We run robotics lessons in schools and need a small robot arm for the pupils' benches. Our own technicians look after the arms, and repairs come out of the lesson budget.

Please design a six-axis desktop robot arm: five joints and a gripper.

1. We need 200 a year. It is a cheap product, bought in class sets.
2. The payload is 100 g. The arm picks it off the table from above at 250 mm from its turning axis, for hours on end. It also carries it out to 400 mm for a minute at a time.
3. It serves a front arc of at least 160° and can turn what it holds by 90°.
4. It grips blocks 10 to 50 mm wide by their flat sides, without tilting them.
5. It sets a block down within 5 mm of the same place each time, at 250 mm.
6. It stands on smooth laminate tables that we may not drill or clamp, and does not tip at full reach.
7. With its electronics it covers at most 300 x 200 mm of table and weighs under 2 kg, so that a pupil can carry it.
8. It runs from our 7.4 V, 110 W supplies, even with every joint blocked.
9. The electronics stay in view, as they are part of the lesson. They take our gamepads' nine-pin PS2 plug.
10. One switch cuts all drives without help from software. Closing it again must not start a movement.
11. A technician can change any motor with hand tools and no soldering. Motors and bearings are stock goods with more than one seller.
12. The maker is a small workshop for plastic and light metal parts. There is no money for moulds or dies, and one person assembles each arm by hand.

The designer's answer:

**What 100 g costs at the shoulder**

I start with the shoulder, because it carries everything outboard of it. I allow 0.20 kg for the upper arm, 0.21 for the forearm, 0.18 for the wrist and 0.14 for the gripper, motors included. The links are 137 mm from shoulder to elbow and 148 mm from elbow to wrist. The shoulder axis is 140 mm above the table and 28.5 mm in front of the turning axis.

Picking from above at 250 mm gives 0.20×35 + 0.21×140 + 0.18×228 + 0.24×222 = 131 kg mm, or 1.3 N m. Fully stretched, the sum is 0.20×50 + 0.21×190 + 0.18×300 + 0.14×380 + 0.10×451 = 202 kg mm, or 2.0 N m. The elbow sees 0.6 and 1.0 N m in the same poses, and the wrist 0.3 N m at most.

Steppers with reducers would run smoothly. Three of about 0.28 kg on the pitch joints, in place of hobby servos of about 0.06 kg, would add some 0.65 kg and take the arm past 2 kg before any gearbox. Hobby servos with a 40 x 20 mm case and a 25-tooth spline have many sellers, so I use six.

For hours of work I let a servo bear a third of its stall torque, and for minutes half, or 60 % in the lightly loaded joints.

- **Shoulder:** a 35 kg cm unit would bear 1.14 N m for hours, which is too little. The 45 kg cm unit bears 1.47 N m for hours and 2.2 N m for minutes.
- **Elbow:** a 15 kg cm unit would bear 0.49 N m, again too little. The 35 kg cm unit bears 1.14 and 1.7 N m.
- **Wrist pitch, wrist roll, base and gripper:** 15 kg cm units, with 0.49 and 0.88 N m. The base only has to accelerate about 0.077 kg m². Reaching 90°/s in half a second takes 0.24 N m.

A 2:1 belt would halve the shoulder's load, but a 270° servo would then give 135° of travel, and I want 160°. Moving the elbow servo down to the shoulder and driving it by a rod saves 0.066 kg × 137 mm, or 0.09 N m. That does not pay for the extra pivots. Each servo therefore drives its joint directly.

**Printed joints that stay true**

At 200 a year without moulds, twelve pieces are filament prints. The links are PETG, because the servos that hold the arm up run warm. Bent sheet brackets would be stiffer, but would leave the leads outside, where pupils catch them.

From horn face to case bottom a servo is 44.5 mm deep. The horn reaches 4 mm out into the cheek beside it. The other 40.5 mm, a gap of 3.5 and a 3 mm cover make the links 47 mm wide. Each pitch servo lies in the root of its link, between the two cheeks of the link before it. One cheek is screwed to the horn. The other holds a 695 ball bearing on a shoulder screw, so the servo's shaft is not left to carry the arm from one side. An inset cover holds that screw, and a socket under the cover fits the servo's case with 0.1 mm of play, which puts both ends of the joint on one axis.

Screws that clamp bare plastic work loose, so the four horn screws clamp brass sleeves of 4.5 mm. At stall each shoulder sleeve pushes with 4.41 / (4 × 0.007) = 158 N over 4.5 × 13 mm, or 2.7 MPa. At the elbow the sleeves are 6 mm long and the figure is 4.5 MPa.

The stretched arm also tilts the turntable with about 2.2 N m. On the base servo's own closely spaced bearings that would mean hundreds of newtons. I put a thin 6810 bearing, 50 x 65 x 7, under the turntable, where the same moment makes about 40 N across the ball circle. Its seats are printed with twelve crush ribs each, 0.3 mm tight on the diameter, so no print needs machining. The base servo's horn has no centre screw and floats on the spline, so that servo carries torque only.

**A claw that stays square**

A plain pivoting finger 90 mm long that opens by 25 mm tilts its pad by 16°. A parallel linkage keeps the pads square, so each finger hangs on a 35 mm crank and a pair of 35 mm links. Toothed sectors of module 2 tie the two cranks together, and one servo drives both. The pads open to 2 × (35 sin 66° − 2.5) = 59 mm and close fully. At its rated torque the servo presses each pad with at least 0.88 / (2 × 0.035) = 12.6 N, where about 1 N holds the block.

The price is that the tips move forward as they close, by 13 mm between a 50 mm block and a 10 mm one. The program that moves the arm has to allow for it.

Palm, cranks, links and fingers are laser-cut 5052 aluminium with reamed pivots on brass bushes and stainless pins. The drive crank's journal runs in a plain bearing in the palm, so the gears' centre distance does not depend on the servo. The flange between the roll servo and the palm is milled from 6061.

**Table, leads and stop**

Past the front cups the stretched arm tips with about 1.8 N m, and the weight of the base holds back only about 0.5. The arm would fall over unheld, so it stands on six suction cups under a 5 mm acrylic plate. The remaining 1.3 N m pulls about 9 N on the rear cups, 145 mm behind the front pair. Stretched sideways, the arm again leaves 1.3 N m, which puts at most 12 N on one cup, 105 mm from the tipping line. A cup lets go at 60 N.

The plate runs out behind the drum and carries the controller uncovered on 10 mm standoffs. All six servos at stall draw 3.9 + 3 + 4 × 1.8 = 14.1 A, and the supply gives 14.9 A. The stop switch lies in the gate circuit of the transistor that feeds the servos. Power returns only on START at the gamepad.

The leads run inside the links, held at a peg in upper arm and forearm, with a loop of slack at each joint. The gripper's lead loops in the open past the roll joint, where a pupil could still catch it. A guard on the palm must cover the loop and still leave the roll its 180°. Its shape depends on how the loop swings, and has to be worked out. Five leads go down through a window in the yaw hub, and all six leave by a rear slot, where a cable tie takes the pull off the plugs. The base turns 180°, so no slip ring is needed.

**Building and repairing it**

The arm is built from the gripper inward, so each link is still open when the leads from further out are laid in it. Then its cover goes on, and the link slides into the next fork and is screwed from both sides. Leads are cut to length and crimped last.

To change a joint servo, the technician takes out the horn's four screws, its centre screw and the shoulder screw, and slides the link out. Then the horn is pulled off, the cover lifted and the servo's four ear screws undone. The new lead is laid without its plug, so a crimping tool belongs in the kit. For a servo further out, the links inboard have to be opened in the same way. The base servo is reached by lifting the housing off the plate, the roll servo by taking off gripper and flange, and the gripper's from under the palm.

**Against the brief**

Three things are not in the model yet and hold up its release: the palm's guard, the dampers at shoulder and elbow, and the connectors of the longer leads.

- **Volume, no moulds:** no moulds are needed, but the volume is not shown. That is 2,400 prints a year, plus laser, lathe and mill work, and the machine hours and one person's assembly time have to be worked out.
- **Cost:** not costed. Parts and work have to be priced for 200 arms before release.
- **100 g at 250 mm for hours:** met for torque as drawn, 1.3 N m against 1.47, but not yet shown for heat. The palm's guard and the elbow's damper will use up part of the margin, so this sum and the next must be done again with their weights. The covers over the shoulder and elbow motors are vented. The shoulder's still gives off up to 3 W inside PETG, so case temperature has to be tested over hours.
- **100 g at 400 mm for a minute:** met as drawn. With the claw level, 0.20×37 + 0.21×143 + 0.18×233 + 0.14×313 + 0.10×372 = 160 kg mm, or 1.6 N m against 2.2. The pads reach about 467 mm with a 50 mm block and 480 with a 10 mm one, at 2.0 N m. There the margin is thin, so the controller times long reaches by their current.
- **Arc and turning:** met, 180° each.
- **Blocks of 10 to 50 mm:** met, 0 to 59 mm with parallel pads.
- **Within 5 mm:** not shown yet, as the sum leaves out gear play. One degree at the shoulder moves the block by 4.5 mm, so gear play and potentiometers would use up most of the allowance. A degree at the base adds 4.4 mm sideways, which makes 6.3 mm, too much, and elbow and wrist pitch, some 265 and 166 mm from the block, add up to 4.6 and 2.9 mm more. These four joints therefore have servos with magnetic encoders, which cost more. Roll and gripper share the light servo with base and wrist pitch, so that one spare fits all four. A 12-bit encoder reads to 0.09°, and a dead band of 2 µs is 0.27°. With 0.36° at each joint the block strays by at most 0.36 × √((4.5 + 4.6 + 2.9)² + 4.4²) = 4.6 mm. That leaves little for gear play, which the arm's weight takes up at shoulder and elbow but hardly at base and wrist, so the program has to approach from the same side each time. The play at base and wrist must be measured and added, and if that passes 5 mm, these joints need servos with less gear play.
- **Hold on the table:** met on a smooth, clean top. A leaking cup is a real risk at full reach. One cup on the far side can hold the arm alone, with 12 N of its 60, but if all of them there leak, it falls over. The instructions have all six pressed down and the plate tugged before each lesson, and how long the cups hold is to be tested.
- **Footprint:** met, 267 x 176 mm over the cups.
- **Mass:** met, about 1.4 kg by estimate.
- **Supply:** not surely met. 14.1 A for the servos and about 0.3 A for the logic make 14.4 A, against 14.9 A. The stall currents are nominal, so their spread has to be settled with the sellers.
- **Electronics in view, gamepad plug:** met.
- **Stop:** the cut is met in the circuit. That closing the switch starts nothing rests on the controller dropping its enable. Both are to be tested on the first boards. The servos have no brakes, so the arm sinks when power is cut, and the instructions warn the pupils to keep their hands from under it. One-way dampers at shoulder and elbow must slow its fall and leave the lift free; their size and room have to be worked out.
- **Motor change, stock goods:** the change is met with the crimping tool, and the time it takes is to be tested. Stock goods are missed: stock servos have leads of about 0.3 m, and these need 0.6 and 1.1 m. Crimped extension leads must make up the length, and room for their connectors has to be found. Second sellers for the servos with encoders and for the palm's thin plain bearing are to be confirmed.

One more weak spot is the roll joint. It hangs the gripper on the servo's own bearings, with 0.14×40 + 0.10×111 = 16.7 kg mm, or 0.16 N m. That keeps the wrist short, and the servo is the cheapest spare of the three kinds. Whether its bearings last is open: their load has to be worked out from the maker's data, and if it is too high, the flange needs a bearing of its own.

design.py (build123d, millimetres) builds the pieces and their assembly, and ends with product, the parts list, where each made piece names the folder of its shop programs. Its other words: bodies: what moves as one, the first standing still; joins: how the copies of a body hold; joints: a tree, each at 0 in the pose drawn; flexible: thin and springy; loops: pins that close a linkage; couples: gears, screws, belts and cables; cables: drawn only; order: each copy with the way it comes from, and how far; show: about six seconds of the product at work; stands: false if it is held, hung or bolted down; mounted: what a wall, door or bench holds; in_place: wound, tied or threaded where it sits; yearly: how many are made in a year; spec: the ratings, loads, sizes and flows of such a product; drives: what moves each axis; tools: tool points with their payload. Part 1 of 2:

FILE: design.py
"""Six-servo desktop robot arm: printed links on a drum, a plate on suction cups, a linkage gripper and an open controller."""

import math
from functools import cache

from build123d import *


# ---- Axes and pose. A link's X points outward, Y is its top when stretched level, Z runs from the horn's side to the cover's side.
BASE_TURN = 17
SHOULDER_OUT, SHOULDER_UP = 28.5, 140
UPPER_LENGTH = 137
FORE_LENGTH, FORE_RISE = 137, 56
ROLL_DROP = 6.5
SHOULDER_ANGLE, ELBOW_ANGLE, WRIST_ANGLE, CRANK_ANGLE = 136, -102, -65, 50
YAW_RANGE, SHOULDER_RANGE, ELBOW_RANGE = (-90, 90), (8, 168), (-155, -5)
WRIST_RANGE, ROLL_RANGE, CRANK_RANGE = (-90, 90), (-90, 90), (3, 66)  # the gripper's pads meet at 4.1, and the last degree squeezes them

# ---- Standard 40 x 20 servo with a 25-tooth spline and a round horn; z = 0 is the underside of its ears, X its long side
CASE_L, CASE_W, CASE_MID = 40, 20, 10
CASE_BELOW, CASE_ABOVE, CASE_STEP, BOSS_TOP = 26.5, 10.5, 8.5, 12.5
EAR_L, EAR_W, EAR_T, EAR_HOLE, EAR_PITCH = 54, 18, 2.5, 4.3, (48, 10)
EAR_HOLES = [(CASE_MID + i * EAR_PITCH[0] / 2, j * EAR_PITCH[1] / 2) for i in (-1, 1) for j in (-1, 1)]
LEAD_Z, GROMMET = -22, (1.5, 4.4, 3.5)
CASE_SCREWS, CASE_RECESS = (36, 16), (4.6, 1.5)
SPLINE_D, SPLINE_TEETH, SPLINE_TOP = 5.9, 25, 16.5
HORN_D, HORN_T, HORN_HUB, HORN_FACE, HORN_CIRCLE = 20, 2.5, 9, 18, 14
POCKET_PLAY = 0.25

# ---- Holes
M3_CLEAR, M3_CLOSE, HEAD_CLEAR = 3.4, 3.2, 6.4
PILOT, SMALL_PILOT = 2.3, 1.8  # for 2.9 and 2.2 tapping screws
LEAD_IN = 0.5
M3_LENGTHS = (6, 10, 12, 14, 16, 20, 22)
# Bearings are pressed onto printed crush ribs, which take up the printer's scatter, and stop on a shoulder
SEAT_GRIP, RIB_H, RIB_R, RING_RIBS, IDLER_RIBS = 0.3, 0.4, 1.5, 12, 4
# Where a horn is screwed to a print, the screws clamp knurled sleeves, and the sleeves drive the plastic
SLEEVE_D = 4.5

# ---- Base plate and what stands on it
PLATE_Z, PLATE_T, OCTAGON, TAIL, TAIL_CORNER = 13, 5, 80, 177, 5
PLATE_TOP = PLATE_Z + PLATE_T
WAIST_R = 6  # a sharp notch would crack the acrylic
CORNER_HOLE_R = 75
TAIL_CUPS = [(x, y) for x in (92, 169) for y in (-70, 70)]
SPARE_HOLES = [(x, y) for x in (97, 167) for y in (-42, 42)]
STUD_AT = (133, -69)
HATCH_R, HATCH_Y = 54, 21  # two openings under the housing, to dress the leads through
VENT, VENT_Y = (58, 34), 12  # under the controller
CUP_D, CUP_NECK, CUP_DOME, CUP_STUD = 36, 15, 9, 4  # a cup lets go at 60 N; its thread in the plate bears 900
STANDOFF_H, STANDOFF_AF = 10, 4.7

# ---- Controller; places are from the board's middle
BOARD_AT, BOARD_L, BOARD_W, BOARD_T, BOARD_CORNER = 131, 80, 70, 1.6, 2
BOARD_Z = PLATE_TOP + STANDOFF_H
BOARD_HOLES = [(x, y) for x in (-36, 36) for y in (-31, 31)]
# The servos' headers and plugs are keyed, with a friction lock (Molex KK 254)
PIN_PITCH, HEADER_HOLE, HEADER, PIN_TOP, HEADER_WALL, PLUG = 2.54, 1.2, (7.6, 5.8, 3.3), 10.8, (5, 1, 11.7), (8.1, 4.8, 12.7)
SERVO_HEADERS = [(18 - 9.5 * k, 20) for k in range(6)]
SOCKET_AT, SOCKET, SOCKET_FOOT, SOCKET_PITCH, PIN_HOLE = (-5, -27.5), (43, 11, 18.5), (39, 10, 4), 4, 1
SOCKET_PINS = [(SOCKET_AT[0] + SOCKET_PITCH * k, SOCKET_AT[1]) for k in range(-4, 5)]
SWITCH_AT, SWITCH, SWITCH_PITCH, SWITCH_HOLE = (19, 0), (15, 10, 13), 7, 2.2
SWITCH_PINS = [(SWITCH_AT[0] + k * SWITCH_PITCH / 2, SWITCH_AT[1]) for k in (-1, 1)]

# ---- Base housing and yaw joint
SKIRT_R, LEDGE_R, DRUM_R, LEDGE_Z, DECK_Z, SHELL = 70, 64.5, 58.5, 46.5, 81, 2.2
SLOT, SLOT_Z, SIDE_SLOT, SLOT_DEPTH = (24, 8), 60.5, -102.5, 10
REAR_SLOT = 12
LEAD_T, TIE_Z, TIE_SPAN, TIE_W, TIE_T, TIE_PLAY = 1.5, 51, 16, 2.5, 1, 0.35  # the tie under the rear slot relieves the plugs
FOOT_R, FOOT_ANGLES, PEG_ANGLES, PEG_D = 60.5, (0, 90, 180, 270), (45, 240), 4
RING_BORE, RING_D, RING_H, RING_Z = 50, 65, 7, 71.5  # ball bearing 6810
RING_PROUD = 0.25  # the outer ring stands out of its seat, so that the retainer clamps it
RING_INNER_LAND, RING_OUTER_LAND = 54.5, 61
RETAINER_R, RETAINER_T, LUG_BLEND, HUB_SCREW_R = 41, 3, 6, 19.5
HUB_Z = RING_Z - RETAINER_T
HUB_PILOT, HUB_FLAT, HUB_WELL, HUB_FLOOR = 27, 12.5, 21, 6
WINDOW_R, WINDOW_W, WINDOW_ARC = 18.5, 7.5, 36
HORN_FLOAT = 0.5  # the yaw horn has no centre screw and floats on its spline, so that the servo carries torque only
YAW_EARS = HUB_Z - HORN_FACE - HORN_FLOAT
CRADLE_FEET = [(x, y) for x in (-5, 25) for y in (-15, 15)]

# ---- Turntable; X points the way the arm reaches
DISC_Z, DISC_TOP, DISC_FLOOR, WELL_R = 82, 90.5, 86, 28
NECK_R, NECK_BLEND, NOSE_R, YOKE_IN, YOKE_OUT, YOKE_SLOPE = 49, 3, 27, 31.5, 40.5, 42.5
SCOOP_Z, SCOOP_R, SILL_Z, YOKE_BOSS = 100, 20, 109, 30
HOME_MARK = (55, 136)
UNDER_R, UNDER_RIBS, REAR_POCKET_W, SIDE_POCKET = 45, 8, 42, (28, 80)  # pockets in the underside
TAPER_END = 143  # where the tapered sides run into the round back
# Sections of the neck: height, front, half width, half of the front flat, front and rear end of the side flat, roundness of the taper
NECK_ROWS = [(89, 49, 49, 1, 1, -1, 15), (97, 49, 47.5, 3, 5, 0, 15), (105, 48, 44.5, 9, 14, 3, 13), (113, 47.5, 42.5, 19, 27, 7, 9),
             (121, 49.5, 41, 31, 41, 11, 6), (129, 54, 40.5, 37, 50, 13, 5), (137, 58, 40.5, 38, 55, 14, 5), (145, 60, 40.5, 38, 57, 14, 5),
             (153, 60, 40.5, 38, 57, 14, 5), (161, 60, 40.5, 38, 57, 14, 5), (169, 60, 40.5, 38, 57, 14, 5)]

# ---- The three pitch joints share these
CORE, FORK_IN, FORK_OUT, WALL, EDGE = 23.5, 24.5, 33.5, 3, 2
ROOM = CORE - WALL
SERVO_WAYS = (0, 90, -90)  # how the servo lies in upper arm, forearm and wrist
HORN_Z = 27.5  # the horn lies in a groove of the near cheek
EARS_Z = HORN_FACE - HORN_Z
IDLER_BORE, IDLER_D, IDLER_H, IDLER_Z, IDLER_LAND = 5, 13, 4, 27, 10.6  # ball bearing 695
STUB_L, STUB_THREAD, STUB_HEAD = 8, (4, 5), (9, 2)  # a shoulder screw, on which the idler floats endwise
INSERT_D, INSERT_H = 5, 6  # heat-set insert M4
COVER_PLAY, COVER_SEAT, COVER_HOLE, COVER_RECESS, POST_D = 0.3, 1.5, 2.6, 4.6, 7
TAIL_PLAY, TAIL_WALL, TAIL_GRIP, TAIL_SIDE, TAIL_END = 0.1, 2, 4.5, 8, 8  # each cover's socket on its servo's case
COVER_VENT, COVER_VENTS = (16, 2.5), [(x, 0) for x in (17, 22, 27)]  # over the motors of shoulder and elbow
LEAD_GAP, LEAD_PEG_TOP = 1.6, 12  # the leads are pressed down between a post and a peg, which keep each joint's slack

# ---- Upper arm
FOOT_NOSE, WAIST, CHEEK_START, CHEEK_R, ELBOW_R = 27, (36, 22.4), 67, 21, 23.5
UPPER_SCOOP, UPPER_SWEEP, UPPER_COVER_END, FOOT_LIP, FOOT_NOTCH = (124, 39), 30.5, 43, 210, 13
UPPER_POSTS = [(-6, -20), (6, 20), (39, -16), (39, 16)]
UPPER_CLIP = (UPPER_POSTS[3], -70)  # the post and the way to its peg
SPARE_CIRCLE = 15
UPPER_BAY_END = 82  # the room widens between the cheeks

# ---- Forearm
STUB_AT, STUB_R, STUB_LIP = (3, 2), 25, (21.5, -13)
HEEL = [(-19, 23.5), (-28.5, 29), (-28, 75.5)]
KNEE, HEEL_R, KNEE_R, WRIST_R = (29.5, 31), 10, 9, 21.5
FLARE, FORE_SCOOP, FORE_SWEEP, FORE_COVER_END = (38, 71), (111, 32), 46, 34
FORE_HOLES = [(12.7, 34.5), (-2.6, 34.5)]
FORE_POSTS = [FORE_HOLES[0], (-21, 68), (29, 70), (-14.2, 14), (21.8, 0.5)]
FORE_CLIP = (FORE_POSTS[0], 10)

# ---- Wrist bracket
WRIST_DRUM_AT, WRIST_DRUM_R = (-8.5, -3.5), 35
FACE_X, FACE_T, FACE_TOP, FACE_BOTTOM, FACE_CORNER, EAR_PAD = 36, 6, 37.5, -47, 7, 1
DIP, DIP_R, NOTCH, NOTCH_R = 16.5, 7, -27.5, 4
SLITS, SLIT_Y, SLIT = 8.5, 26.5, (13, 1.6)
WRIST_HOLES = [(-0.5, 24.3), (-16.5, 24.3)]
WRIST_POSTS = [*WRIST_HOLES, (-18.5, -30.5)]
WRIST_TAB, WRIST_TAB_W = (27, -1), 8  # the cover's front screw
WRIST_SCREWS = [*WRIST_POSTS, WRIST_TAB]
CLAW_LEAD_AT = (-12, 15.5)
ROLL_EARS = FACE_X + EAR_PAD

# ---- Gripper; X runs along the roll axis from the horn's face, Z up from the palm's top
SHEET, FINGER_T, COLLAR, END_PLAY, WASHER_T = 3, 6, 1.6, 0.4, 0.5
FLANGE_T, FLANGE_BORE, TONGUE_L, TONGUE_T, TONGUE_UP = 2.5, 6, 12.5, 3, 1
TONGUE_HOLES = [(9, -6.2), (9, 6.2)]
MODULE, TEETH, PRESSURE_ANGLE, BACKLASH = 2, 15, 20, 0.2
GEAR_X, GEAR_Y = 28.5, MODULE * TEETH / 2
DRIVE_TEETH, IDLER_TEETH = (84, 5), (-192, 6)  # angle of the first tooth from the crank's arm, and how many
CRANK, LINK_R, LINK_W, CRANK_ROOT = 35, 4, 5, 6
LINK_X, LINK_Y = 48, 5
FINGER_L, FINGER_R, PAD_L, PAD_T, PAD_Y, PAD_STEP, TIP_W = 54.5, 4.5, 11.5, 1.5, -17.5, 3, 4
FINGER_PIN = (LINK_X - GEAR_X, LINK_Y - GEAR_Y)
PIVOT_HOLE, BUSH_D, BUSH_COLLAR, BUSH_BORE, BUSH_EDGE = 5, 4.94, 7, 3.1, 0.3
PALM_OUTLINE = [(5.2, 10.5), (19, 23), (38, 23), (42, 12), (52.5, 9), (52.5, -9), (42.5, -12), (42.5, -21), (37.5, -33), (19.5, -33), (14.5, -21), (5.2, -10.5)]
PALM_WINDOW = (40, 0, 6)
HORN_LIFT = 5
GEAR_BUSH_D, GEAR_BUSH_GRIP, GEAR_BUSH_FLANGE = 21, 0.08, (25, 0.5)  # flanged plain bearing 20 x 21 x 3.5; its bore closes by the grip as it is pressed in
JOURNAL_D, CRANK_BORE, PILOT_D, PILOT_H = 19.88, 8, 7.96, 2.5  # the horn spacer runs in it and centres the drive crank
GRIP_EARS = COLLAR - HORN_LIFT - HORN_FACE
SPACER_D, SPACER_H = 5.5, -SHEET - GRIP_EARS - EAR_T
SPACER_FOOT = (7, 1.5)
SPACERS = [(GEAR_X - y, x - GEAR_Y) for x, y in EAR_HOLES]
FINGER_BUSH_H = SHEET + 2 * COLLAR + END_PLAY / 2
PIN_AF, PIN_HEAD = 6, (7, 2)  # the crank pin's hexagon under the finger, and the round that its corners lie in
LINK_TOP, LINK_LOW = COLLAR + SHEET, COLLAR - FINGER_BUSH_H - SHEET

UP = (Align.CENTER, Align.CENTER, Align.MIN)
DOWN = (Align.CENTER, Align.CENTER, Align.MAX)
FLIP = Rot(180, 0, 0)


def polar(r, angle, at=(0, 0)):
    return at[0] + r * math.cos(math.radians(angle)), at[1] + r * math.sin(math.radians(angle))


def cross(r, start=0):
    return [polar(r, start + 90 * k) for k in range(4)]


CUPS = [polar(CORNER_HOLE_R, 135), polar(CORNER_HOLE_R, 225), *TAIL_CUPS]
OPEN_HOLES = [polar(CORNER_HOLE_R, 45), polar(CORNER_HOLE_R, 315), *SPARE_HOLES]
STANDOFFS = [(BOARD_AT + x, y) for x, y in BOARD_HOLES]
HOUSING_FEET = [polar(FOOT_R, a) for a in FOOT_ANGLES]
HOUSING_PEGS = [polar(FOOT_R, a) for a in PEG_ANGLES]


def inward(a, b, c, by):
    """Corner b of a clockwise outline a, b, c, moved in by a wall's thickness."""
    u, v = (Vector(*b) - Vector(*a)).normalized(), (Vector(*c) - Vector(*b)).normalized()
    shift = (u + v) * (by / (1 + u.dot(v)))
    return b[0] + shift.Y, b[1] - shift.X


def edges_at(part, z):
    """The edges that lie in the planes +z and -z."""
    return [e for e in part.edges() if e.bounding_box().size.Z < 1e-3 and abs(abs(e.center().Z) - z) < 1e-3]


def nearest(sketch, *points):
    return [sketch.vertices().sort_by_distance((*p, 0))[0] for p in points]


def turned(*profile):
    """A solid of revolution about Z, from (radius, height) points."""
    with BuildPart() as p:
        with BuildSketch(Plane.XZ):
            Polygon(*profile, align=None)
        revolve()
    return p.part


def sleeve(bore, outside, height, edge):
    """A plain ring on z = 0 with broken outer edges."""
    return turned((bore / 2, 0), (outside / 2 - edge, 0), (outside / 2, edge), (outside / 2, height - edge), (outside / 2 - edge, height), (bore / 2, height))


# ================================================================ Features that the joints share


def rib_gaps(d, count, side):
    """What lies between the crush ribs of a bore (side 1) or a journal (side -1) whose ribs stand on the diameter d."""
    with BuildSketch() as s:
        Circle(d / 2 + RIB_H)
        if side < 0:
            Circle(d / 2 - RIB_H, mode=Mode.SUBTRACT)
        with PolarLocations(d / 2 + side * RIB_R, count, 45):
            Circle(RIB_R, mode=Mode.SUBTRACT)
    return s.sketch


@cache
def servo_pocket(depth, play=POCKET_PLAY):
    """Room for a servo's case from z = 0 down, with a lead-in."""
    with BuildPart() as p:
        with Locations((CASE_MID, 0)):
            Box(CASE_L + 2 * play, CASE_W + 2 * play, depth, align=DOWN)
        with BuildSketch(Plane.XY.offset(-LEAD_IN)):
            with Locations((CASE_MID, 0)):
                Rectangle(CASE_L + 2 * play, CASE_W + 2 * play)
        extrude(amount=LEAD_IN, taper=-30)
    return p.part


@cache
def tail_socket():
    """The rim under a cover that fits over the servo's case: it puts the idler on the servo's axis and takes its side load."""
    mouth, more = EARS_Z + CASE_BELOW - TAIL_GRIP, TAIL_PLAY + TAIL_WALL
    start = CASE_MID - CASE_L / 2 - more
    with BuildPart() as p:
        with BuildSketch(Plane.XY.offset(mouth)):
            with Locations((start, 0)):
                Rectangle(TAIL_SIDE - start, CASE_W + 2 * more, align=(Align.MIN, Align.CENTER))
                Rectangle(CASE_L + 2 * more, TAIL_END, align=(Align.MIN, Align.CENTER))
        extrude(amount=ROOM - mouth)
        with Locations(Pos(0, 0, mouth) * FLIP):
            add(servo_pocket(ROOM - mouth, TAIL_PLAY), mode=Mode.SUBTRACT)
        with Locations((start, 0, mouth)):
            Box(2 * more, GROMMET[1] + 1.2, TAIL_GRIP, align=UP, mode=Mode.SUBTRACT)
    return p.part


@cache
def servo_seat():
    """The frame on a link's near wall that locates the servo's head and takes its four ear screws."""
    top = EARS_Z - EAR_T
    with BuildPart() as p:
        with BuildSketch(Plane.XY.offset(-ROOM)):
            with Locations((CASE_MID, 0)):
                RectangleRounded(EAR_L + 1.5, EAR_W, 3)
                Rectangle(CASE_L + 4.5, CASE_W + 4.5)
        extrude(amount=ROOM + top)
        with Locations((0, 0, top)):
            add(servo_pocket(ROOM + top), mode=Mode.SUBTRACT)
        with Locations((CASE_MID, 0, top)):
            Box(EAR_L + 4, 2.2, 2.6, align=DOWN, mode=Mode.SUBTRACT)
        with Locations(*[(x, y, top) for x, y in EAR_HOLES]):
            Cylinder(PILOT / 2, 7.8, align=DOWN, mode=Mode.SUBTRACT)
    return p.part


@cache
def fork_bores(outside, way):
    """What a fork loses at its axis: the sleeves' holes and the horn's groove, open toward way, in the near cheek; the idler's seat in the far one."""
    seat, top = (IDLER_D - SEAT_GRIP) / 2, IDLER_Z + IDLER_H
    with BuildPart() as p:
        with BuildSketch(Plane.XY.offset(-HORN_Z)):
            with Locations(Rot(0, 0, way)):
                Circle(HORN_D / 2 + 0.2)
                Polygon((0, -HORN_D / 2 - 0.2), (40, -HORN_D / 2 - 1.5), (40, HORN_D / 2 + 1.5), (0, HORN_D / 2 + 0.2), align=None)
        extrude(amount=HORN_Z - FORK_IN + 0.1)
        with BuildSketch(Plane.XY.offset(-HORN_Z)):
            Circle(HEAD_CLEAR / 2)
            with Locations(*cross(HORN_CIRCLE / 2)):
                Circle(SLEEVE_D / 2)
        extrude(amount=HORN_Z - outside - 1)
        add(turned((0, CORE), (IDLER_LAND / 2, CORE), (IDLER_LAND / 2, IDLER_Z), (seat, IDLER_Z), (seat, top), (seat + LEAD_IN, top + LEAD_IN), (seat + LEAD_IN, outside + 1), (0, outside + 1)))
        with BuildSketch(Plane.XY.offset(IDLER_Z)):
            add(rib_gaps(2 * seat, IDLER_RIBS, 1))
        extrude(amount=IDLER_H + LEAD_IN)
    return p.part


def cover_posts(places):
    """Posts for a cover's screws."""
    with BuildPart() as p:
        with Locations(*[(x, y, -ROOM) for x, y in places]):
            Cylinder(POST_D / 2, 2 * ROOM, align=UP)
    return p.part


def lead_peg(post, angle):
    """Stands beside a cover's post, a lead's thickness off."""
    with BuildPart() as p:
        with Locations((*polar(POST_D + LEAD_GAP, angle, post), -ROOM)):
            Cylinder(POST_D / 2, ROOM + LEAD_PEG_TOP, align=UP)
        chamfer(p.edges().group_by(Axis.Z)[-1], 1.5)
    return p.part


def link_bores(posts, through=()):
    """The horn's opening in a link's near wall and the pilots of its cover screws."""
    with BuildPart() as p:
        with Locations((0, 0, -CORE)):
            Cylinder(HORN_D / 2 - 0.5, WALL, align=UP)
        for x, y in posts:
            with Locations((x, y, ROOM)):
                Cylinder(SMALL_PILOT / 2, ROOM + CORE if (x, y) in through else 7, align=DOWN)
    return p.part


def link_cover(outline, posts, servo_way, vents=()):
    """An inset cover on a link's far side. Its socket locates it on the servo, and its boss holds the insert of the idler screw."""
    with BuildPart() as p:
        with BuildSketch(Plane.XY.offset(ROOM)):
            add(outline)
        extrude(amount=WALL)
        with Locations((0, 0, ROOM)):
            Cone(7.5, 9, INSERT_H - WALL, align=DOWN)
        add(tail_socket(), rotation=(0, 0, servo_way))
        with Locations((0, 0, CORE)):
            Hole(INSERT_D / 2)
        for at in vents:
            with BuildSketch(Plane.XY.offset(ROOM).rotated((0, 0, servo_way))):
                with Locations(at):
                    SlotOverall(*COVER_VENT, rotation=90)
            extrude(amount=WALL, mode=Mode.SUBTRACT)
        with Locations(*[(x, y, CORE) for x, y in posts]):
            Hole(COVER_HOLE / 2)
        # The heads lie in recesses, which run out where the rim is near
        with BuildSketch(Plane.XY.offset(CORE)):
            for x, y in posts:
                gap, rim, _ = outline.wire().distance_to_with_closest_points((x, y, 0))
                with Locations(Pos(x, y) * Rot(0, 0, math.degrees(math.atan2(rim.Y - y, rim.X - x)))):
                    Circle(COVER_RECESS / 2)
                    if gap < COVER_RECESS / 2 + 1:
                        Rectangle(COVER_RECESS, COVER_RECESS, align=(Align.MIN, Align.CENTER))
        extrude(amount=COVER_SEAT - WALL, mode=Mode.SUBTRACT)
    return p.part


def scoop(centre, length):
    """The elliptical crotch of a fork and the gap between its cheeks."""
    with BuildPart() as p:
        with BuildSketch(Plane.XZ):
            with Locations((centre, 0)):
                Ellipse(length, FORK_IN)
                Rectangle(70, 2 * FORK_IN, align=(Align.MIN, Align.CENTER))
        extrude(amount=90, both=True)
    return p.part


# ================================================================ Base


def make_base_plate():
    side = OCTAGON * math.tan(math.radians(22.5))
    notch = (OCTAGON + side) / 2
    half = [(-OCTAGON, side), (-side, OCTAGON), (side, OCTAGON), (notch, notch), (OCTAGON, OCTAGON), (TAIL, OCTAGON)]
    with BuildPart() as p:
        with BuildSketch() as s:
            Polygon(*[(x, -y) for x, y in half], *half[::-1], align=None)
            fillet(s.vertices().group_by(Axis.X)[-1], TAIL_CORNER)
            fillet(nearest(s, (notch, notch), (notch, -notch)), WAIST_R)
        extrude(amount=PLATE_T)
        with BuildSketch() as s:
            Circle(HATCH_R)
            Rectangle(2 * HATCH_R, 2 * HATCH_Y, mode=Mode.SUBTRACT)
            fillet(s.vertices(), 5)
            with Locations((BOARD_AT, VENT_Y)):
                RectangleRounded(*VENT, 5)
        extrude(amount=PLATE_T, mode=Mode.SUBTRACT)
        with Locations(*CUPS, STUD_AT):
            Hole(4 / 2)  # M4
        with Locations(*OPEN_HOLES, *HOUSING_FEET, *CRADLE_FEET, *STANDOFFS):
            Hole(M3_CLEAR / 2)
        with Locations(*HOUSING_PEGS):
            Hole(PEG_D / 2 + 0.2)
    return p.part


def make_base_housing():
    under_deck, mouth, seat = RING_Z + RING_H, RING_Z + RING_PROUD, (RING_D - SEAT_GRIP) / 2
    with BuildPart() as p:
        with BuildSketch(Plane.XZ) as s:
            Polygon((SKIRT_R - SHELL, PLATE_TOP), (SKIRT_R, PLATE_TOP), (LEDGE_R, LEDGE_Z), (DRUM_R, LEDGE_Z), (DRUM_R, DECK_Z),
                    (RING_OUTER_LAND / 2, DECK_Z), (RING_OUTER_LAND / 2, under_deck), (seat, under_deck), (seat, mouth + LEAD_IN),
                    (seat + LEAD_IN, mouth), (RING_D / 2 + 3.5, mouth), (RING_D / 2 + 3.5, under_deck), (DRUM_R - SHELL, under_deck),
                    (DRUM_R - SHELL, LEDGE_Z - SHELL), (LEDGE_R - SHELL + 0.5, LEDGE_Z - SHELL), align=None)
            fillet(nearest(s, (LEDGE_R, LEDGE_Z)), 1)
        revolve()
        with BuildSketch(Plane.XY.offset(mouth)):
            add(rib_gaps(2 * seat, RING_RIBS, 1))
        extrude(amount=under_deck - mouth, mode=Mode.SUBTRACT)
        # Ribs under the deck and the bosses of the outer retainer
        with BuildSketch(Plane.XY.offset(under_deck)):
            with PolarLocations((RING_D / 2 + DRUM_R) / 2, 8):
                Rectangle(DRUM_R - RING_D / 2 - 3, 1.8)
        extrude(amount=-6)
        with Locations(*[(x, y, mouth) for x, y in cross(RETAINER_R, 45)]):
            Cylinder(4, under_deck - mouth, align=UP)
            Cylinder(PILOT / 2, 7.5, align=UP, mode=Mode.SUBTRACT)
        # Feet inside the skirt: four take screws, two end in locating pegs
        for angle in (*FOOT_ANGLES, *PEG_ANGLES):
            with BuildSketch(Plane.XZ.rotated((0, 0, angle))):
                Polygon((FOOT_R, PLATE_TOP), (SKIRT_R - 1, PLATE_TOP), (LEDGE_R - 1, LEDGE_Z - 1), (FOOT_R, LEDGE_Z - 1), align=None)
            extrude(amount=1.2, both=True)
        with Locations(*[(x, y, PLATE_TOP) for x, y in HOUSING_FEET + HOUSING_PEGS]):
            Cylinder(3.3, LEDGE_Z - PLATE_TOP - 1, align=UP)
        with Locations(*[(x, y, PLATE_TOP) for x, y in HOUSING_FEET]):
            Cylinder(PILOT / 2, 9.5, align=UP, mode=Mode.SUBTRACT)
        with Locations(*[(x, y, PLATE_TOP) for x, y in HOUSING_PEGS]):
            add(turned((0, -3), (PEG_D / 2 - LEAD_IN, -3), (PEG_D / 2, LEAD_IN - 3), (PEG_D / 2, 0), (0, 0)))
        # The side slot has a deep rim
        with BuildSketch(Plane.YZ.rotated((0, 0, SIDE_SLOT)).offset(DRUM_R - SLOT_DEPTH)):
            with Locations((0, SLOT_Z)):
                SlotOverall(SLOT[0] + 2 * SHELL, SLOT[1] + 2 * SHELL)
        extrude(amount=SLOT_DEPTH - SHELL + 0.2)
        for angle in (SIDE_SLOT, REAR_SLOT):
            with BuildSketch(Plane.YZ.rotated((0, 0, angle)).offset(DRUM_R - SLOT_DEPTH)):
                with Locations((0, SLOT_Z)):
                    SlotOverall(*SLOT)
            extrude(amount=12, mode=Mode.SUBTRACT)
        with BuildSketch(Plane.YZ.rotated((0, 0, REAR_SLOT)).offset(DRUM_R - SLOT_DEPTH)):
            with Locations((0, TIE_Z)), GridLocations(TIE_SPAN + TIE_T, 1, 2, 1):
                Rectangle(TIE_T + 2 * TIE_PLAY, TIE_W + 2 * TIE_PLAY + 0.3)
        extrude(amount=12, mode=Mode.SUBTRACT)
    return p.part


def make_servo_cradle():
    """Holds the yaw servo shaft up on the plate."""
    height = YAW_EARS - PLATE_TOP
    with BuildPart() as p:
        with BuildSketch():
            with Locations((CASE_MID, 0)):
                RectangleRounded(EAR_L + 2, CASE_W + 4.5, 3)
        extrude(amount=height)
        with BuildSketch():
            for x in sorted({x for x, _ in CRADLE_FEET}):
                with Locations((x, 0)):
                    SlotCenterToCenter(2 * CRADLE_FEET[1][1], 8, rotation=90)
        extrude(amount=11)
        with Locations((0, 0, height)):
            add(servo_pocket(height - 2), mode=Mode.SUBTRACT)
        with Locations((-CASE_MID - 4, 0, height)):
            Box(10, GROMMET[1] + 0.6, CASE_BELOW, align=DOWN, mode=Mode.SUBTRACT)
        # Vents in the long sides
        with BuildSketch(Plane.XZ):
            with Locations((CASE_MID, height / 2)):
                RegularPolygon(13, 4)
        extrude(amount=CASE_W, both=True, mode=Mode.SUBTRACT)
        with Locations(*[(x, y, height) for x, y in EAR_HOLES]):
            Cylinder(PILOT / 2, 8, align=DOWN, mode=Mode.SUBTRACT)
        with Locations(*CRADLE_FEET):
            Cylinder(PILOT / 2, 9.5, align=UP, mode=Mode.SUBTRACT)
    return p.part


def make_outer_retainer():
    """Clamps the base bearing's outer ring from below; it springs as its lugs are screwed home."""
    rim = RETAINER_R - 1
    with BuildPart() as p:
        with BuildSketch() as s:
            Circle(rim)
            with Locations(*cross(RETAINER_R, 45)):
                Circle(4.5)
            fillet([v for v in s.vertices() if abs(math.hypot(v.X, v.Y) - rim) < 1e-3 and abs(v.Y) > 1], LUG_BLEND)
            with Locations(*cross(RETAINER_R, 45)):
                Circle(M3_CLEAR / 2, mode=Mode.SUBTRACT)
            Circle(RING_OUTER_LAND / 2, mode=Mode.SUBTRACT)
        extrude(amount=RETAINER_T)
    return p.part


def make_inner_retainer():
    """Lies between the base bearing's inner ring and the turntable."""
    with BuildPart() as p:
        Cylinder(RING_INNER_LAND / 2 + 1, DISC_Z - RING_Z - RING_H, align=UP)
        Hole(RING_BORE / 2 + 0.25)
        chamfer(p.edges().group_by(Axis.Z)[0].sort_by(SortBy.RADIUS)[-1], 1)
    return p.part


def lead_window():
    with BuildSketch() as s:
        SlotArc(Edge.make_circle(WINDOW_R, start_angle=-WINDOW_ARC / 2, end_angle=WINDOW_ARC / 2), WINDOW_W)
    return s.sketch


def hub_pilot(play=0):
    with BuildSketch() as s:
        Circle(HUB_PILOT / 2 + play)
        with Locations((-HUB_FLAT - play, 0)):
            Rectangle(5, HUB_PILOT, align=(Align.MAX, Align.CENTER), mode=Mode.SUBTRACT)
    return s.sketch


def make_yaw_hub():
    """Joins the yaw horn to the turntable through the bore of the bearing 6810."""
    journal, top = (RING_BORE + SEAT_GRIP) / 2, DISC_Z - HUB_Z - 0.5
    with BuildPart() as p:
        add(turned((0, 0), (RING_INNER_LAND / 2, 0), (RING_INNER_LAND / 2, RETAINER_T), (journal, RETAINER_T), (journal, top - 0.8), (journal - 0.8, top), (0, top)))
        with BuildSketch(Plane.XY.offset(RETAINER_T)):
            add(rib_gaps(2 * journal, RING_RIBS, -1))
        extrude(amount=top, mode=Mode.SUBTRACT)
        with BuildSketch(Plane.XY.offset(top)):
            add(hub_pilot())
        extrude(amount=3.5)
        chamfer(p.edges().group_by(Axis.Z)[-1], LEAD_IN)
        with Locations((0, 0, HUB_FLOOR)):
            Cylinder(HUB_WELL / 2, top, align=UP, mode=Mode.SUBTRACT)
        Hole(HEAD_CLEAR / 2)
        with Locations(*cross(HORN_CIRCLE / 2)):
            Hole(SLEEVE_D / 2)
        with Locations(*[(x, y, top) for x, y in cross(HUB_SCREW_R, 45)]):
            Hole(PILOT / 2, 10)
        extrude(lead_window(), amount=20, mode=Mode.SUBTRACT)
    return p.part


# ================================================================ Links


def neck_section(z, front, half, flat, ahead, behind, handle):
    k, back = 0.55, polar(NECK_R, TAPER_END)
    bulge = polar(handle, TAPER_END - 90, back)
    with BuildSketch(Plane.XY.offset(z)) as s:
        with BuildLine():
            Line((front, -flat), (front, flat))
            for m in (1, -1):
                Bezier((front, m * flat), (front, m * (flat + k * (half - flat))), (ahead + k * (front - ahead), m * half), (ahead, m * half))
                Line((ahead, m * half), (behind, m * half))
                Bezier((behind, m * half), (behind - handle, m * half), (bulge[0], m * bulge[1]), (back[0], m * back[1]))
            CenterArc((0, 0), NECK_R, TAPER_END, 360 - 2 * TAPER_END)
        make_face()
    return s.sketch.face()


def turntable_pockets():
    inner, rim = WELL_R + WALL, DRUM_R - WALL
    with BuildPart() as p:
        add(turned((inner, DISC_Z), (rim, DISC_Z), (rim, DISC_TOP - WALL), (UNDER_R, DISC_TOP - WALL), (UNDER_R, SCOOP_Z - WALL), (inner, SCOOP_Z - WALL)))
        with BuildSketch(Plane.XY.offset(SCOOP_Z - WALL)):
            Circle(UNDER_R)
            Rectangle(UNDER_R, REAR_POCKET_W, align=(Align.MAX, Align.CENTER), mode=Mode.INTERSECT)
            Rectangle(*SIDE_POCKET)
            Circle(inner, mode=Mode.SUBTRACT)
        extrude(amount=SILL_Z - SCOOP_Z - 1)
        with BuildSketch(Plane.XY.offset(DISC_Z)):
            with PolarLocations(DRUM_R / 2, UNDER_RIBS):
                Rectangle(DRUM_R, 2)
        extrude(amount=SILL_Z - DISC_Z, mode=Mode.SUBTRACT)
    return p.part


def make_turntable():
    axis = (SHOULDER_OUT, SHOULDER_UP)
    shoulder = Plane((SHOULDER_OUT, 0, SHOULDER_UP), x_dir=(1, 0, 0), z_dir=(0, -1, 0))
    crest, chin = polar(NOSE_R, 90 + YOKE_SLOPE, axis), polar(NOSE_R, -20, axis)
    with BuildPart() as p:
        loft([neck_section(*row) for row in NECK_ROWS])
        # Round noses and the slope behind them
        with BuildSketch(Plane.XZ):
            with BuildLine():
                ThreePointArc(chin, polar(NOSE_R, 45, axis), crest)
                Polyline(crest, polar(100, 180 + YOKE_SLOPE, crest), (-70, 180), (80, 180), (80, 100), (chin[0] + 1, 100), chin)
            make_face()
        extrude(amount=60, both=True, mode=Mode.SUBTRACT)
        fillet([e for e in p.edges().filter_by(GeomType.BSPLINE) if e.bounding_box().min.Z > SCOOP_Z], EDGE - 0.5)
        # The scoop in front
        with BuildSketch(Plane.YZ):
            with Locations((0, SCOOP_Z)):
                RectangleRounded(2 * YOKE_IN, 120, SCOOP_R, align=(Align.CENTER, Align.MIN))
        extrude(amount=100, mode=Mode.SUBTRACT)
        with BuildSketch(Plane.YZ):
            with Locations((0, SILL_Z)):
                RectangleRounded(2 * FORK_IN + 1, 120, 5, align=(Align.CENTER, Align.MIN))
        extrude(amount=-60, mode=Mode.SUBTRACT)
        with Locations((0, 0, DISC_Z)):
            Cylinder(DRUM_R, DISC_TOP - DISC_Z, align=UP)
        fillet([e for e in edges_at(p.part, DISC_TOP) if e.geom_type != GeomType.CIRCLE], NECK_BLEND)
        # Bosses that carry horn and idler up to the upper arm
        for side in (1, -1):
            with BuildSketch(shoulder.offset(side * FORK_IN)):
                Circle(YOKE_BOSS / 2)
            extrude(amount=side * (YOKE_IN - FORK_IN + 1))
        with Locations(shoulder):
            add(fork_bores(YOKE_OUT, SHOULDER_ANGLE), mode=Mode.SUBTRACT)
        # Well, hub pilot, screw holes and the leads' window
        with Locations((0, 0, DISC_FLOOR)):
            Cylinder(WELL_R, SILL_Z + 10 - DISC_FLOOR, align=UP, mode=Mode.SUBTRACT)
        with BuildSketch(Plane.XY.offset(DISC_Z)):
            add(hub_pilot(0.2))
            add(lead_window())
            with Locations(*cross(HUB_SCREW_R, 45)):
                Circle(M3_CLEAR / 2)
        extrude(amount=DISC_FLOOR - DISC_Z, mode=Mode.SUBTRACT)
        add(turntable_pockets(), mode=Mode.SUBTRACT)
        with Locations((*polar(*HOME_MARK), DISC_TOP)):
            Hole(1, 2)
    return p.part


def upper_profile(inset=0):
    nose = FOOT_NOSE - inset
    with BuildSketch() as s:
        with BuildLine():
            ThreePointArc(polar(nose, 82), (-nose, 0), polar(nose, -82))
            for m in (1, -1):
                ThreePointArc(polar(nose, 82 * m), (WAIST[0], m * (WAIST[1] - inset)), (CHEEK_START + 8, m * (CHEEK_R - 0.3 - inset)))
            Line((CHEEK_START + 8, CHEEK_R - 0.3 - inset), (CHEEK_START + 8, inset + 0.3 - CHEEK_R))
        make_face()
    return s.sketch


def cover_opening(room, end):
    with BuildSketch() as s:
        add(room)
        with Locations((end, 0)):
            Rectangle(200, 200, align=(Align.MIN, Align.CENTER), mode=Mode.SUBTRACT)
        fillet(s.vertices().group_by(Axis.X)[-1], 2)
    return s.sketch


def make_upper_arm():
    elbow = (UPPER_LENGTH, 0)
    lean = 90 + math.degrees(math.asin((ELBOW_R - CHEEK_R) / (UPPER_LENGTH - CHEEK_START)))
    with BuildPart() as p:
        extrude(upper_profile(), amount=CORE, both=True)
        fillet(edges_at(p.part, CORE), EDGE)
        with BuildSketch():
            with BuildLine():
                CenterArc((CHEEK_START, 0), CHEEK_R, lean, 360 - 2 * lean)
                CenterArc(elbow, ELBOW_R, -lean, 2 * lean)
                for m in (1, -1):
                    Line(polar(CHEEK_R, lean * m, (CHEEK_START, 0)), polar(ELBOW_R, lean * m, elbow))
            make_face()
        extrude(amount=FORK_OUT, both=True)
        fillet(edges_at(p.part, FORK_OUT), EDGE)
        add(scoop(*UPPER_SCOOP), mode=Mode.SUBTRACT)
        with Locations(elbow):
            Cylinder(UPPER_SWEEP, 2 * FORK_IN, mode=Mode.SUBTRACT)
            add(fork_bores(FORK_OUT, 0), mode=Mode.SUBTRACT)
        with Locations(*[(UPPER_LENGTH + x, y, -FORK_OUT) for x, y in cross(SPARE_CIRCLE / 2, 45)]):
            Cylinder(SMALL_PILOT / 2, FORK_OUT - FORK_IN, align=UP, mode=Mode.SUBTRACT)
        # The open foot
        with BuildSketch(Plane.XY.offset(-ROOM)):
            Polygon((0, 0), polar(50, 135), polar(50, FOOT_LIP), align=None)
        extrude(amount=ROOM + CORE, mode=Mode.SUBTRACT)
        with Locations((-FOOT_NOSE, 0, -CORE)):
            Box(16, FOOT_NOTCH, WALL, align=UP, mode=Mode.SUBTRACT)
        # Room, cover opening, the leads' way into the scoop and the servo's seat
        extrude(upper_profile(WALL), amount=ROOM, both=True, mode=Mode.SUBTRACT)
        with BuildSketch():
            with Locations((CHEEK_START, 0)):
                Circle(CHEEK_R - WALL - 0.5)
                Rectangle(CHEEK_R, 2 * (CHEEK_R - WALL - 0.5), align=(Align.MIN, Align.CENTER))
            with Locations((UPPER_BAY_END, 0)):
                Rectangle(CHEEK_R, 2 * CHEEK_R, align=(Align.MIN, Align.CENTER), mode=Mode.SUBTRACT)
        extrude(amount=FORK_OUT - WALL, both=True, mode=Mode.SUBTRACT)
        extrude(cover_opening(upper_profile(WALL), UPPER_COVER_END), amount=CORE, mode=Mode.SUBTRACT)
        with BuildSketch(Plane.YZ.offset(CHEEK_START)):
            with Locations((8, 0)):
                RectangleRounded(16, 24, 5)
        extrude(amount=35, mode=Mode.SUBTRACT)
        add(servo_seat(), rotation=(0, 0, SERVO_WAYS[0]))
        add(cover_posts(UPPER_POSTS))
        add(lead_peg(*UPPER_CLIP))
        add(link_bores(UPPER_POSTS), mode=Mode.SUBTRACT)
    return p.part


def make_upper_arm_cover():
    return link_cover(cover_opening(upper_profile(WALL + COVER_PLAY), UPPER_COVER_END - COVER_PLAY), UPPER_POSTS, SERVO_WAYS[0], COVER_VENTS)


def fore_profile():
    wrist = (FORE_LENGTH, FORE_RISE)
    with BuildSketch() as s:
        with BuildLine():
            Polyline(polar(STUB_R, 172, STUB_AT), *HEEL, polar(WRIST_R, 91, wrist))
            CenterArc(wrist, WRIST_R, -88, 179)
            Polyline(polar(WRIST_R, -88, wrist), KNEE, polar(STUB_R, -3, STUB_AT))
            CenterArc(STUB_AT, STUB_R, 172, 185)
        make_face()
        fillet(nearest(s, HEEL[-1]), HEEL_R)
        fillet(nearest(s, KNEE), KNEE_R)
        fillet(nearest(s, HEEL[0]), 3)
    return s.sketch


def fore_room(inset=WALL):
    wrist = (FORE_LENGTH, FORE_RISE)
    outline = [polar(STUB_R, 172, STUB_AT), *HEEL, polar(WRIST_R, 91, wrist), polar(WRIST_R, -88, wrist), KNEE, polar(STUB_R, -3, STUB_AT)]
    corners = [inward(*outline[k:k + 3], inset) for k in range(len(outline) - 2)]
    with BuildSketch() as s:
        with BuildLine():
            Polyline(polar(STUB_R - inset, 172, STUB_AT), *corners, polar(STUB_R - inset, -3, STUB_AT))
            CenterArc(STUB_AT, STUB_R - inset, 172, 185)
        make_face()
        fillet(nearest(s, corners[2]), HEEL_R - inset)
        fillet(nearest(s, corners[-1]), KNEE_R + inset)
        with Locations((FORE_SCOOP[0] - FORE_SCOOP[1] - WALL, 0)):
            Rectangle(200, 200, align=(Align.MIN, Align.CENTER), mode=Mode.SUBTRACT)
    return s.sketch


def flare(inset=0):
    """What lies outside the sides, which flare from the core's width to the fork's."""
    narrow, wide = (FLARE[0], CORE - inset), (FLARE[1] + inset, FORK_OUT - inset)
    with BuildPart() as p:
        with BuildSketch(Plane.XZ):
            with BuildLine():
                Polyline(narrow, (-40, narrow[1]), (-40, 40), (wide[0], 40), wide)
                TangentArc(narrow, wide, tangent=(1, 0))
            make_face()
            mirror(about=Plane.XZ)
        extrude(amount=90, both=True)
    return p.part


def make_forearm():
    with BuildPart() as p:
        extrude(fore_profile(), amount=FORK_OUT, both=True)
        add(flare(), mode=Mode.SUBTRACT)
        fillet([e for e in p.edges() if min(abs(v.Z) for v in e.vertices()) > CORE - 0.1 and abs(e.center().Z) > CORE - 0.1
                and not (e.geom_type == GeomType.LINE and e.bounding_box().size.X < 1e-3 and round(e.center().X) in FLARE)], EDGE - 0.5)
        add(scoop(*FORE_SCOOP), mode=Mode.SUBTRACT)
        with Locations((FORE_LENGTH, FORE_RISE)):
            Cylinder(FORE_SWEEP, 2 * FORK_IN, mode=Mode.SUBTRACT)
            add(fork_bores(FORK_OUT, 0), mode=Mode.SUBTRACT)
        # The open end of the stub
        with BuildSketch(Plane.XY.offset(-ROOM)):
            Polygon((0, 0), (-30, 4), (-30, -30), (2 * STUB_LIP[0], -30), (2 * STUB_LIP[0], 2 * STUB_LIP[1]), align=None)
        extrude(amount=ROOM + CORE, mode=Mode.SUBTRACT)
        # Room, cover opening, the leads' way into the scoop and the servo's seat
        with BuildPart(mode=Mode.SUBTRACT):
            extrude(fore_room(), amount=FORK_OUT - WALL, both=True)
            add(flare(WALL), mode=Mode.SUBTRACT)
        extrude(cover_opening(fore_room(), FORE_COVER_END), amount=CORE, mode=Mode.SUBTRACT)
        with BuildSketch(Plane.YZ.offset(FLARE[1])):
            with Locations((FORE_RISE + 7, 0)):
                RectangleRounded(16, 18, 5)
        extrude(amount=25, mode=Mode.SUBTRACT)
        add(servo_seat(), rotation=(0, 0, SERVO_WAYS[1]))
        add(cover_posts(FORE_POSTS))
        add(lead_peg(*FORE_CLIP))
        add(link_bores(FORE_POSTS, FORE_HOLES), mode=Mode.SUBTRACT)
        with Locations((*FORE_HOLES[1], -CORE)):
            Cylinder(SMALL_PILOT / 2, WALL, align=UP, mode=Mode.SUBTRACT)
    return p.part


def make_forearm_cover():
    return link_cover(cover_opening(fore_room(WALL + COVER_PLAY), FORE_COVER_END - COVER_PLAY), FORE_POSTS, SERVO_WAYS[1], COVER_VENTS)


def wrist_opening(play=0):
    """The drum's room and the tab for the cover's front screw."""
    with BuildSketch() as s:
        with Locations(WRIST_DRUM_AT):
            Circle(WRIST_DRUM_R - WALL - play)
        with Locations(WRIST_TAB):
            Circle(WRIST_TAB_W / 2 - play)
            Rectangle(WRIST_TAB_W, WRIST_TAB_W - 2 * play, align=(Align.MAX, Align.CENTER))
    return s.sketch


ROLL_SEAT = Plane((ROLL_EARS, -ROLL_DROP, 0), x_dir=(0, -1, 0), z_dir=(1, 0, 0)).location


def make_wrist_bracket():
    back = FACE_X - FACE_T
    with BuildPart() as p:
        with BuildSketch() as s:
            with Locations(WRIST_DRUM_AT):
                Circle(WRIST_DRUM_R)
            Polygon((0, NOTCH), (back, NOTCH), (back, FACE_BOTTOM), (FACE_X, FACE_BOTTOM), (FACE_X, FACE_TOP), (back, FACE_TOP), (back, DIP), (0, DIP), align=None)
            fillet(nearest(s, (back, DIP)), DIP_R - 1)
            fillet(nearest(s, (20, DIP)), 3)
            fillet(nearest(s, (back, NOTCH)), DIP_R)
            fillet(nearest(s, (17, NOTCH)), NOTCH_R)
        extrude(amount=CORE, both=True)
        fillet([e for e in edges_at(p.part, CORE) if e.center().X > back and round(e.center().Y, 1) in (FACE_TOP, FACE_BOTTOM)], FACE_CORNER)
        fillet([e for e in p.edges() if abs(e.center().Z) > CORE - FACE_CORNER / 2 and not e.bounding_box().size.X > FACE_T - 0.1 > e.bounding_box().size.Y + FACE_T - 0.2], EDGE - 0.5)
        with BuildSketch(Plane.YZ.offset(FACE_X)):
            with Locations((SLIT_Y, -SLITS), (SLIT_Y, SLITS)):
                SlotOverall(*SLIT)
        extrude(amount=-FACE_T - 1, mode=Mode.SUBTRACT)
        # The roll servo's pads, pocket and pilots; the notch runs to the ear's end, so that the lead can bend over on the way in
        with Locations(ROLL_SEAT):
            with Locations((CASE_MID, 0)):
                Box(EAR_L, EAR_W, EAR_PAD, align=DOWN)
            add(servo_pocket(CASE_BELOW + 1), mode=Mode.SUBTRACT)
            with Locations((-CASE_MID, 0)):
                Box(EAR_L - CASE_L, GROMMET[1] + 0.6, CASE_BELOW, align=DOWN, mode=Mode.SUBTRACT)
            with Locations(*EAR_HOLES):
                Cylinder(PILOT / 2, 8, align=DOWN, mode=Mode.SUBTRACT)
        # Room, the ways of the leads and the pitch servo's seat
        with Locations((*WRIST_DRUM_AT, -ROOM)):
            Cylinder(WRIST_DRUM_R - WALL, 2 * ROOM, align=UP, mode=Mode.SUBTRACT)
        with BuildSketch(Plane.XY.offset(ROOM)):
            add(wrist_opening())
        extrude(amount=WALL, mode=Mode.SUBTRACT)
        with Locations((0, -30, -ROOM)):
            Box(CASE_W + 1, 22, 2 * CORE, align=UP, mode=Mode.SUBTRACT)
        with BuildSketch(Plane.YZ.offset(15)):
            with Locations(CLAW_LEAD_AT):
                SlotOverall(10, 4.5)
        extrude(amount=FACE_X, mode=Mode.SUBTRACT)
        with BuildSketch():
            Polygon((0, 0), polar(70, 140), polar(70, 187), polar(70, 234), align=None)
        extrude(amount=7, both=True, mode=Mode.SUBTRACT)
        add(servo_seat(), rotation=(0, 0, SERVO_WAYS[2]))
        with Locations(ROLL_SEAT):
            add(servo_pocket(CASE_BELOW + POCKET_PLAY), mode=Mode.SUBTRACT)
        add(cover_posts(WRIST_POSTS))
        add(link_bores(WRIST_SCREWS, WRIST_HOLES), mode=Mode.SUBTRACT)
    return p.part


def make_wrist_cover():
    return link_cover(wrist_opening(COVER_PLAY), WRIST_SCREWS, SERVO_WAYS[2])


# ================================================================ Gripper


def make_wrist_flange():
    """The tool face: four M3 on the horn's 14 circle. Z is the roll axis, and the palm lies on the tongue."""
    with BuildPart() as p:
        Cylinder(HORN_D / 2, TONGUE_L, align=UP)
        with BuildSketch(Plane.XY.offset(FLANGE_T)):
            Rectangle(2 * HORN_D, 2 * HORN_D)
            with Locations((0, -TONGUE_UP)):
                Rectangle(2 * HORN_D, TONGUE_T, align=(Align.CENTER, Align.MIN), mode=Mode.SUBTRACT)
        extrude(amount=TONGUE_L, mode=Mode.SUBTRACT)
        Hole(FLANGE_BORE / 2)
        with Locations(*cross(HORN_CIRCLE / 2, 45)):
            Hole(M3_CLOSE / 2)
        with BuildSketch(Plane.XZ.offset(TONGUE_UP)):
            with Locations(*[(y, x) for x, y in TONGUE_HOLES]):
                Circle(M3_CLOSE / 2)
        extrude(amount=-TONGUE_T, mode=Mode.SUBTRACT)
    return p.part


def make_palm():
    with BuildPart() as p:
        with BuildSketch() as s:
            Polygon(*PALM_OUTLINE[::-1], align=None)
            fillet(s.vertices(), 3)
        extrude(amount=SHEET)
        with Locations((GEAR_X, -GEAR_Y)):
            Hole(GEAR_BUSH_D / 2)
        with Locations(PALM_WINDOW[:2]):
            Hole(PALM_WINDOW[2] / 2)
        with Locations(*TONGUE_HOLES):
            Hole(M3_CLOSE / 2)
        with Locations((GEAR_X, GEAR_Y), (LINK_X, LINK_Y), (LINK_X, -LINK_Y)):
            Hole(BUSH_BORE / 2)
        with Locations(*SPACERS):
            Hole(3 / 2)  # M3
    return p.part


def tooth():
    """One involute tooth along X; each flank is the arc through its base and tip points and one just outside the pitch circle."""
    pitch, alpha = MODULE * TEETH / 2, math.radians(PRESSURE_ANGLE)
    base, tip, root = pitch * math.cos(alpha), pitch + MODULE, pitch - 1.25 * MODULE

    def half(r):
        phi = math.acos(min(base / r, 1))
        return math.degrees((math.pi * MODULE - BACKLASH) / 4 / pitch + math.tan(alpha) - alpha - math.tan(phi) + phi)

    with BuildSketch() as s:
        with BuildLine():
            for m in (1, -1):
                Line(polar(root - 1, m * half(base)), polar(base, m * half(base)))
                ThreePointArc(*[polar(r, m * half(r)) for r in (base, pitch + MODULE / 4, tip)])
            ThreePointArc(polar(tip, half(tip)), (tip, 0), polar(tip, -half(tip)))
            Line(polar(root - 1, half(base)), polar(root - 1, -half(base)))
        make_face()
    return s.sketch


def crank_outline(first, count):
    root = MODULE * (TEETH / 2 - 1.25)
    with BuildSketch() as s:
        Circle(root)
        with BuildLine():
            Polyline(polar(LINK_R, 86, (CRANK, 0)), (5, CRANK_ROOT), (5, -CRANK_ROOT), polar(LINK_R, -86, (CRANK, 0)))
            CenterArc((CRANK, 0), LINK_R, -86, 172)
        make_face()
        with PolarLocations(0, count, first, count * 360 / TEETH):
            add(tooth())
        fillet([v for v in s.vertices() if abs(math.hypot(v.X, v.Y) - root) < 1e-3], 0.6)
    return s.sketch

def make_drive_crank():
    with BuildPart() as p:
        extrude(crank_outline(*DRIVE_TEETH), amount=SHEET)
        Hole(CRANK_BORE / 2)
        with Locations((-HORN_CIRCLE / 2, 0), (HORN_CIRCLE / 2, 0)):
            Hole(M3_CLOSE / 2)
        with Locations((CRANK, 0)):
            Hole(BUSH_BORE / 2)
    return p.part


def make_idler_crank():
    with BuildPart() as p:
        extrude(crank_outline(*IDLER_TEETH), amount=SHEET)
        Hole(PIVOT_HOLE / 2)
        with Locations((CRANK, 0)):
            Hole(BUSH_BORE / 2)
    return p.part


def follower_link(end_hole):
    with BuildPart() as p:
        with BuildSketch() as s:
            with Locations((0, 0), (CRANK, 0)):
                Circle(LINK_R)
            Rectangle(CRANK, LINK_W, align=(Align.MIN, Align.CENTER))
            fillet([v for v in s.vertices() if abs(abs(v.Y) - LINK_W / 2) < 1e-3], 4)
        extrude(amount=SHEET)
        Hole(PIVOT_HOLE / 2)
        with Locations((CRANK, 0)):
            Hole(end_hole / 2)
    return p.part


def make_upper_link():
    return follower_link(BUSH_BORE)


def make_lower_link():
    return follower_link(3)  # M3


def make_horn_spacer():
    """The drive crank's journal in the palm: it sets the gears' centre distance and takes their thrust off the servo."""
    top = HORN_LIFT + PILOT_H
    with BuildPart() as p:
        add(turned((FLANGE_BORE / 2, 0), (JOURNAL_D / 2 - BUSH_EDGE, 0), (JOURNAL_D / 2, BUSH_EDGE), (JOURNAL_D / 2, HORN_LIFT), (PILOT_D / 2, HORN_LIFT),
                   (PILOT_D / 2, top - BUSH_EDGE), (PILOT_D / 2 - BUSH_EDGE, top), (FLANGE_BORE / 2, top)))
        with Locations((-HORN_CIRCLE / 2, 0), (HORN_CIRCLE / 2, 0)):
            Hole(M3_CLOSE / 2)
    return p.part


def make_finger():
    """The origin is its pin on the crank; the pad faces -Y."""
    inner = 270 + math.degrees(math.atan2(FINGER_PIN[1], FINGER_PIN[0]))
    heel, back, bend = FINGER_L - PAD_L, polar(FINGER_R, 74), (45, -8.5)
    with BuildPart() as p:
        with BuildSketch():
            with BuildLine():
                CenterArc((0, 0), FINGER_R, 74, inner - 74)
                Line(polar(FINGER_R, inner), polar(FINGER_R, inner, FINGER_PIN))
                CenterArc(FINGER_PIN, FINGER_R, inner, 270 - inner)
                Polyline(polar(FINGER_R, 270, FINGER_PIN), (heel - 2, PAD_Y + PAD_STEP), (heel, PAD_Y + PAD_T), (FINGER_L, PAD_Y + PAD_T), (FINGER_L, PAD_Y + TIP_W))
                flank = Line(back, bend)
                TangentArc(bend, (FINGER_L, PAD_Y + TIP_W), tangent=flank % 1)
            make_face()
        extrude(amount=FINGER_T / 2, both=True)
        with Locations((0, 0), FINGER_PIN):
            Hole(PIVOT_HOLE / 2)
    return p.part


def make_finger_pad():
    """Rubber, glued to the fingertip; z = 0 is the face that grips."""
    with BuildPart() as p:
        Box(PAD_L, FINGER_T, PAD_T, align=UP)
    return p.part


def make_pivot_bush():
    """A crank or link turns on its journal, a collar's height off the palm."""
    top = COLLAR + SHEET + END_PLAY
    with BuildPart() as p:
        add(turned((BUSH_BORE / 2, 0), (BUSH_COLLAR / 2, 0), (BUSH_COLLAR / 2, COLLAR), (BUSH_D / 2, COLLAR), (BUSH_D / 2, top - BUSH_EDGE), (BUSH_D / 2 - BUSH_EDGE, top), (BUSH_BORE / 2, top)))
    return p.part


def make_finger_bush():
    """A finger turns on it."""
    with BuildPart() as p:
        add(sleeve(BUSH_BORE, BUSH_D, FINGER_BUSH_H, BUSH_EDGE))
    return p.part


def make_crank_pin():
    """Tapped M3 through; a finger turns on it, between its head and the crank. A spanner holds the head while the locked screw goes in."""
    head, low = PIN_HEAD
    with BuildPart() as p:
        add(turned((3 / 2, -low), (head / 2 - BUSH_EDGE, -low), (head / 2, BUSH_EDGE - low), (head / 2, 0), (BUSH_D / 2, 0),
                   (BUSH_D / 2, FINGER_BUSH_H - BUSH_EDGE), (BUSH_D / 2 - BUSH_EDGE, FINGER_BUSH_H), (3 / 2, FINGER_BUSH_H)))
        with BuildSketch(Plane.XY.offset(-low)):
            RegularPolygon(PIN_AF / 2, 6, major_radius=False)
        extrude(amount=low + FINGER_BUSH_H, mode=Mode.INTERSECT)
    return p.part


def make_servo_spacer():
    """Its foot spreads the clamp over the servo's slotted ear."""
    foot, low = SPACER_FOOT
    with BuildPart() as p:
        add(turned((M3_CLOSE / 2, 0), (foot / 2, 0), (foot / 2, low), (SPACER_D / 2, low), (SPACER_D / 2, SPACER_H - BUSH_EDGE), (SPACER_D / 2 - BUSH_EDGE, SPACER_H), (M3_CLOSE / 2, SPACER_H)))
    return p.part


# ================================================================ Controller


def make_controller_board():
    with BuildPart() as p:
        with BuildSketch():
            RectangleRounded(BOARD_L, BOARD_W, BOARD_CORNER)
            with Locations(*BOARD_HOLES):
                Circle(M3_CLOSE / 2, mode=Mode.SUBTRACT)
            with Locations(*[(x + k * PIN_PITCH, y) for x, y in SERVO_HEADERS for k in (-1, 0, 1)]):
                Circle(HEADER_HOLE / 2, mode=Mode.SUBTRACT)
            with Locations(*SOCKET_PINS):
                Circle(PIN_HOLE / 2, mode=Mode.SUBTRACT)
            with Locations(*SWITCH_PINS):
                Circle(SWITCH_HOLE / 2, mode=Mode.SUBTRACT)
        extrude(amount=BOARD_T)
    return p.part
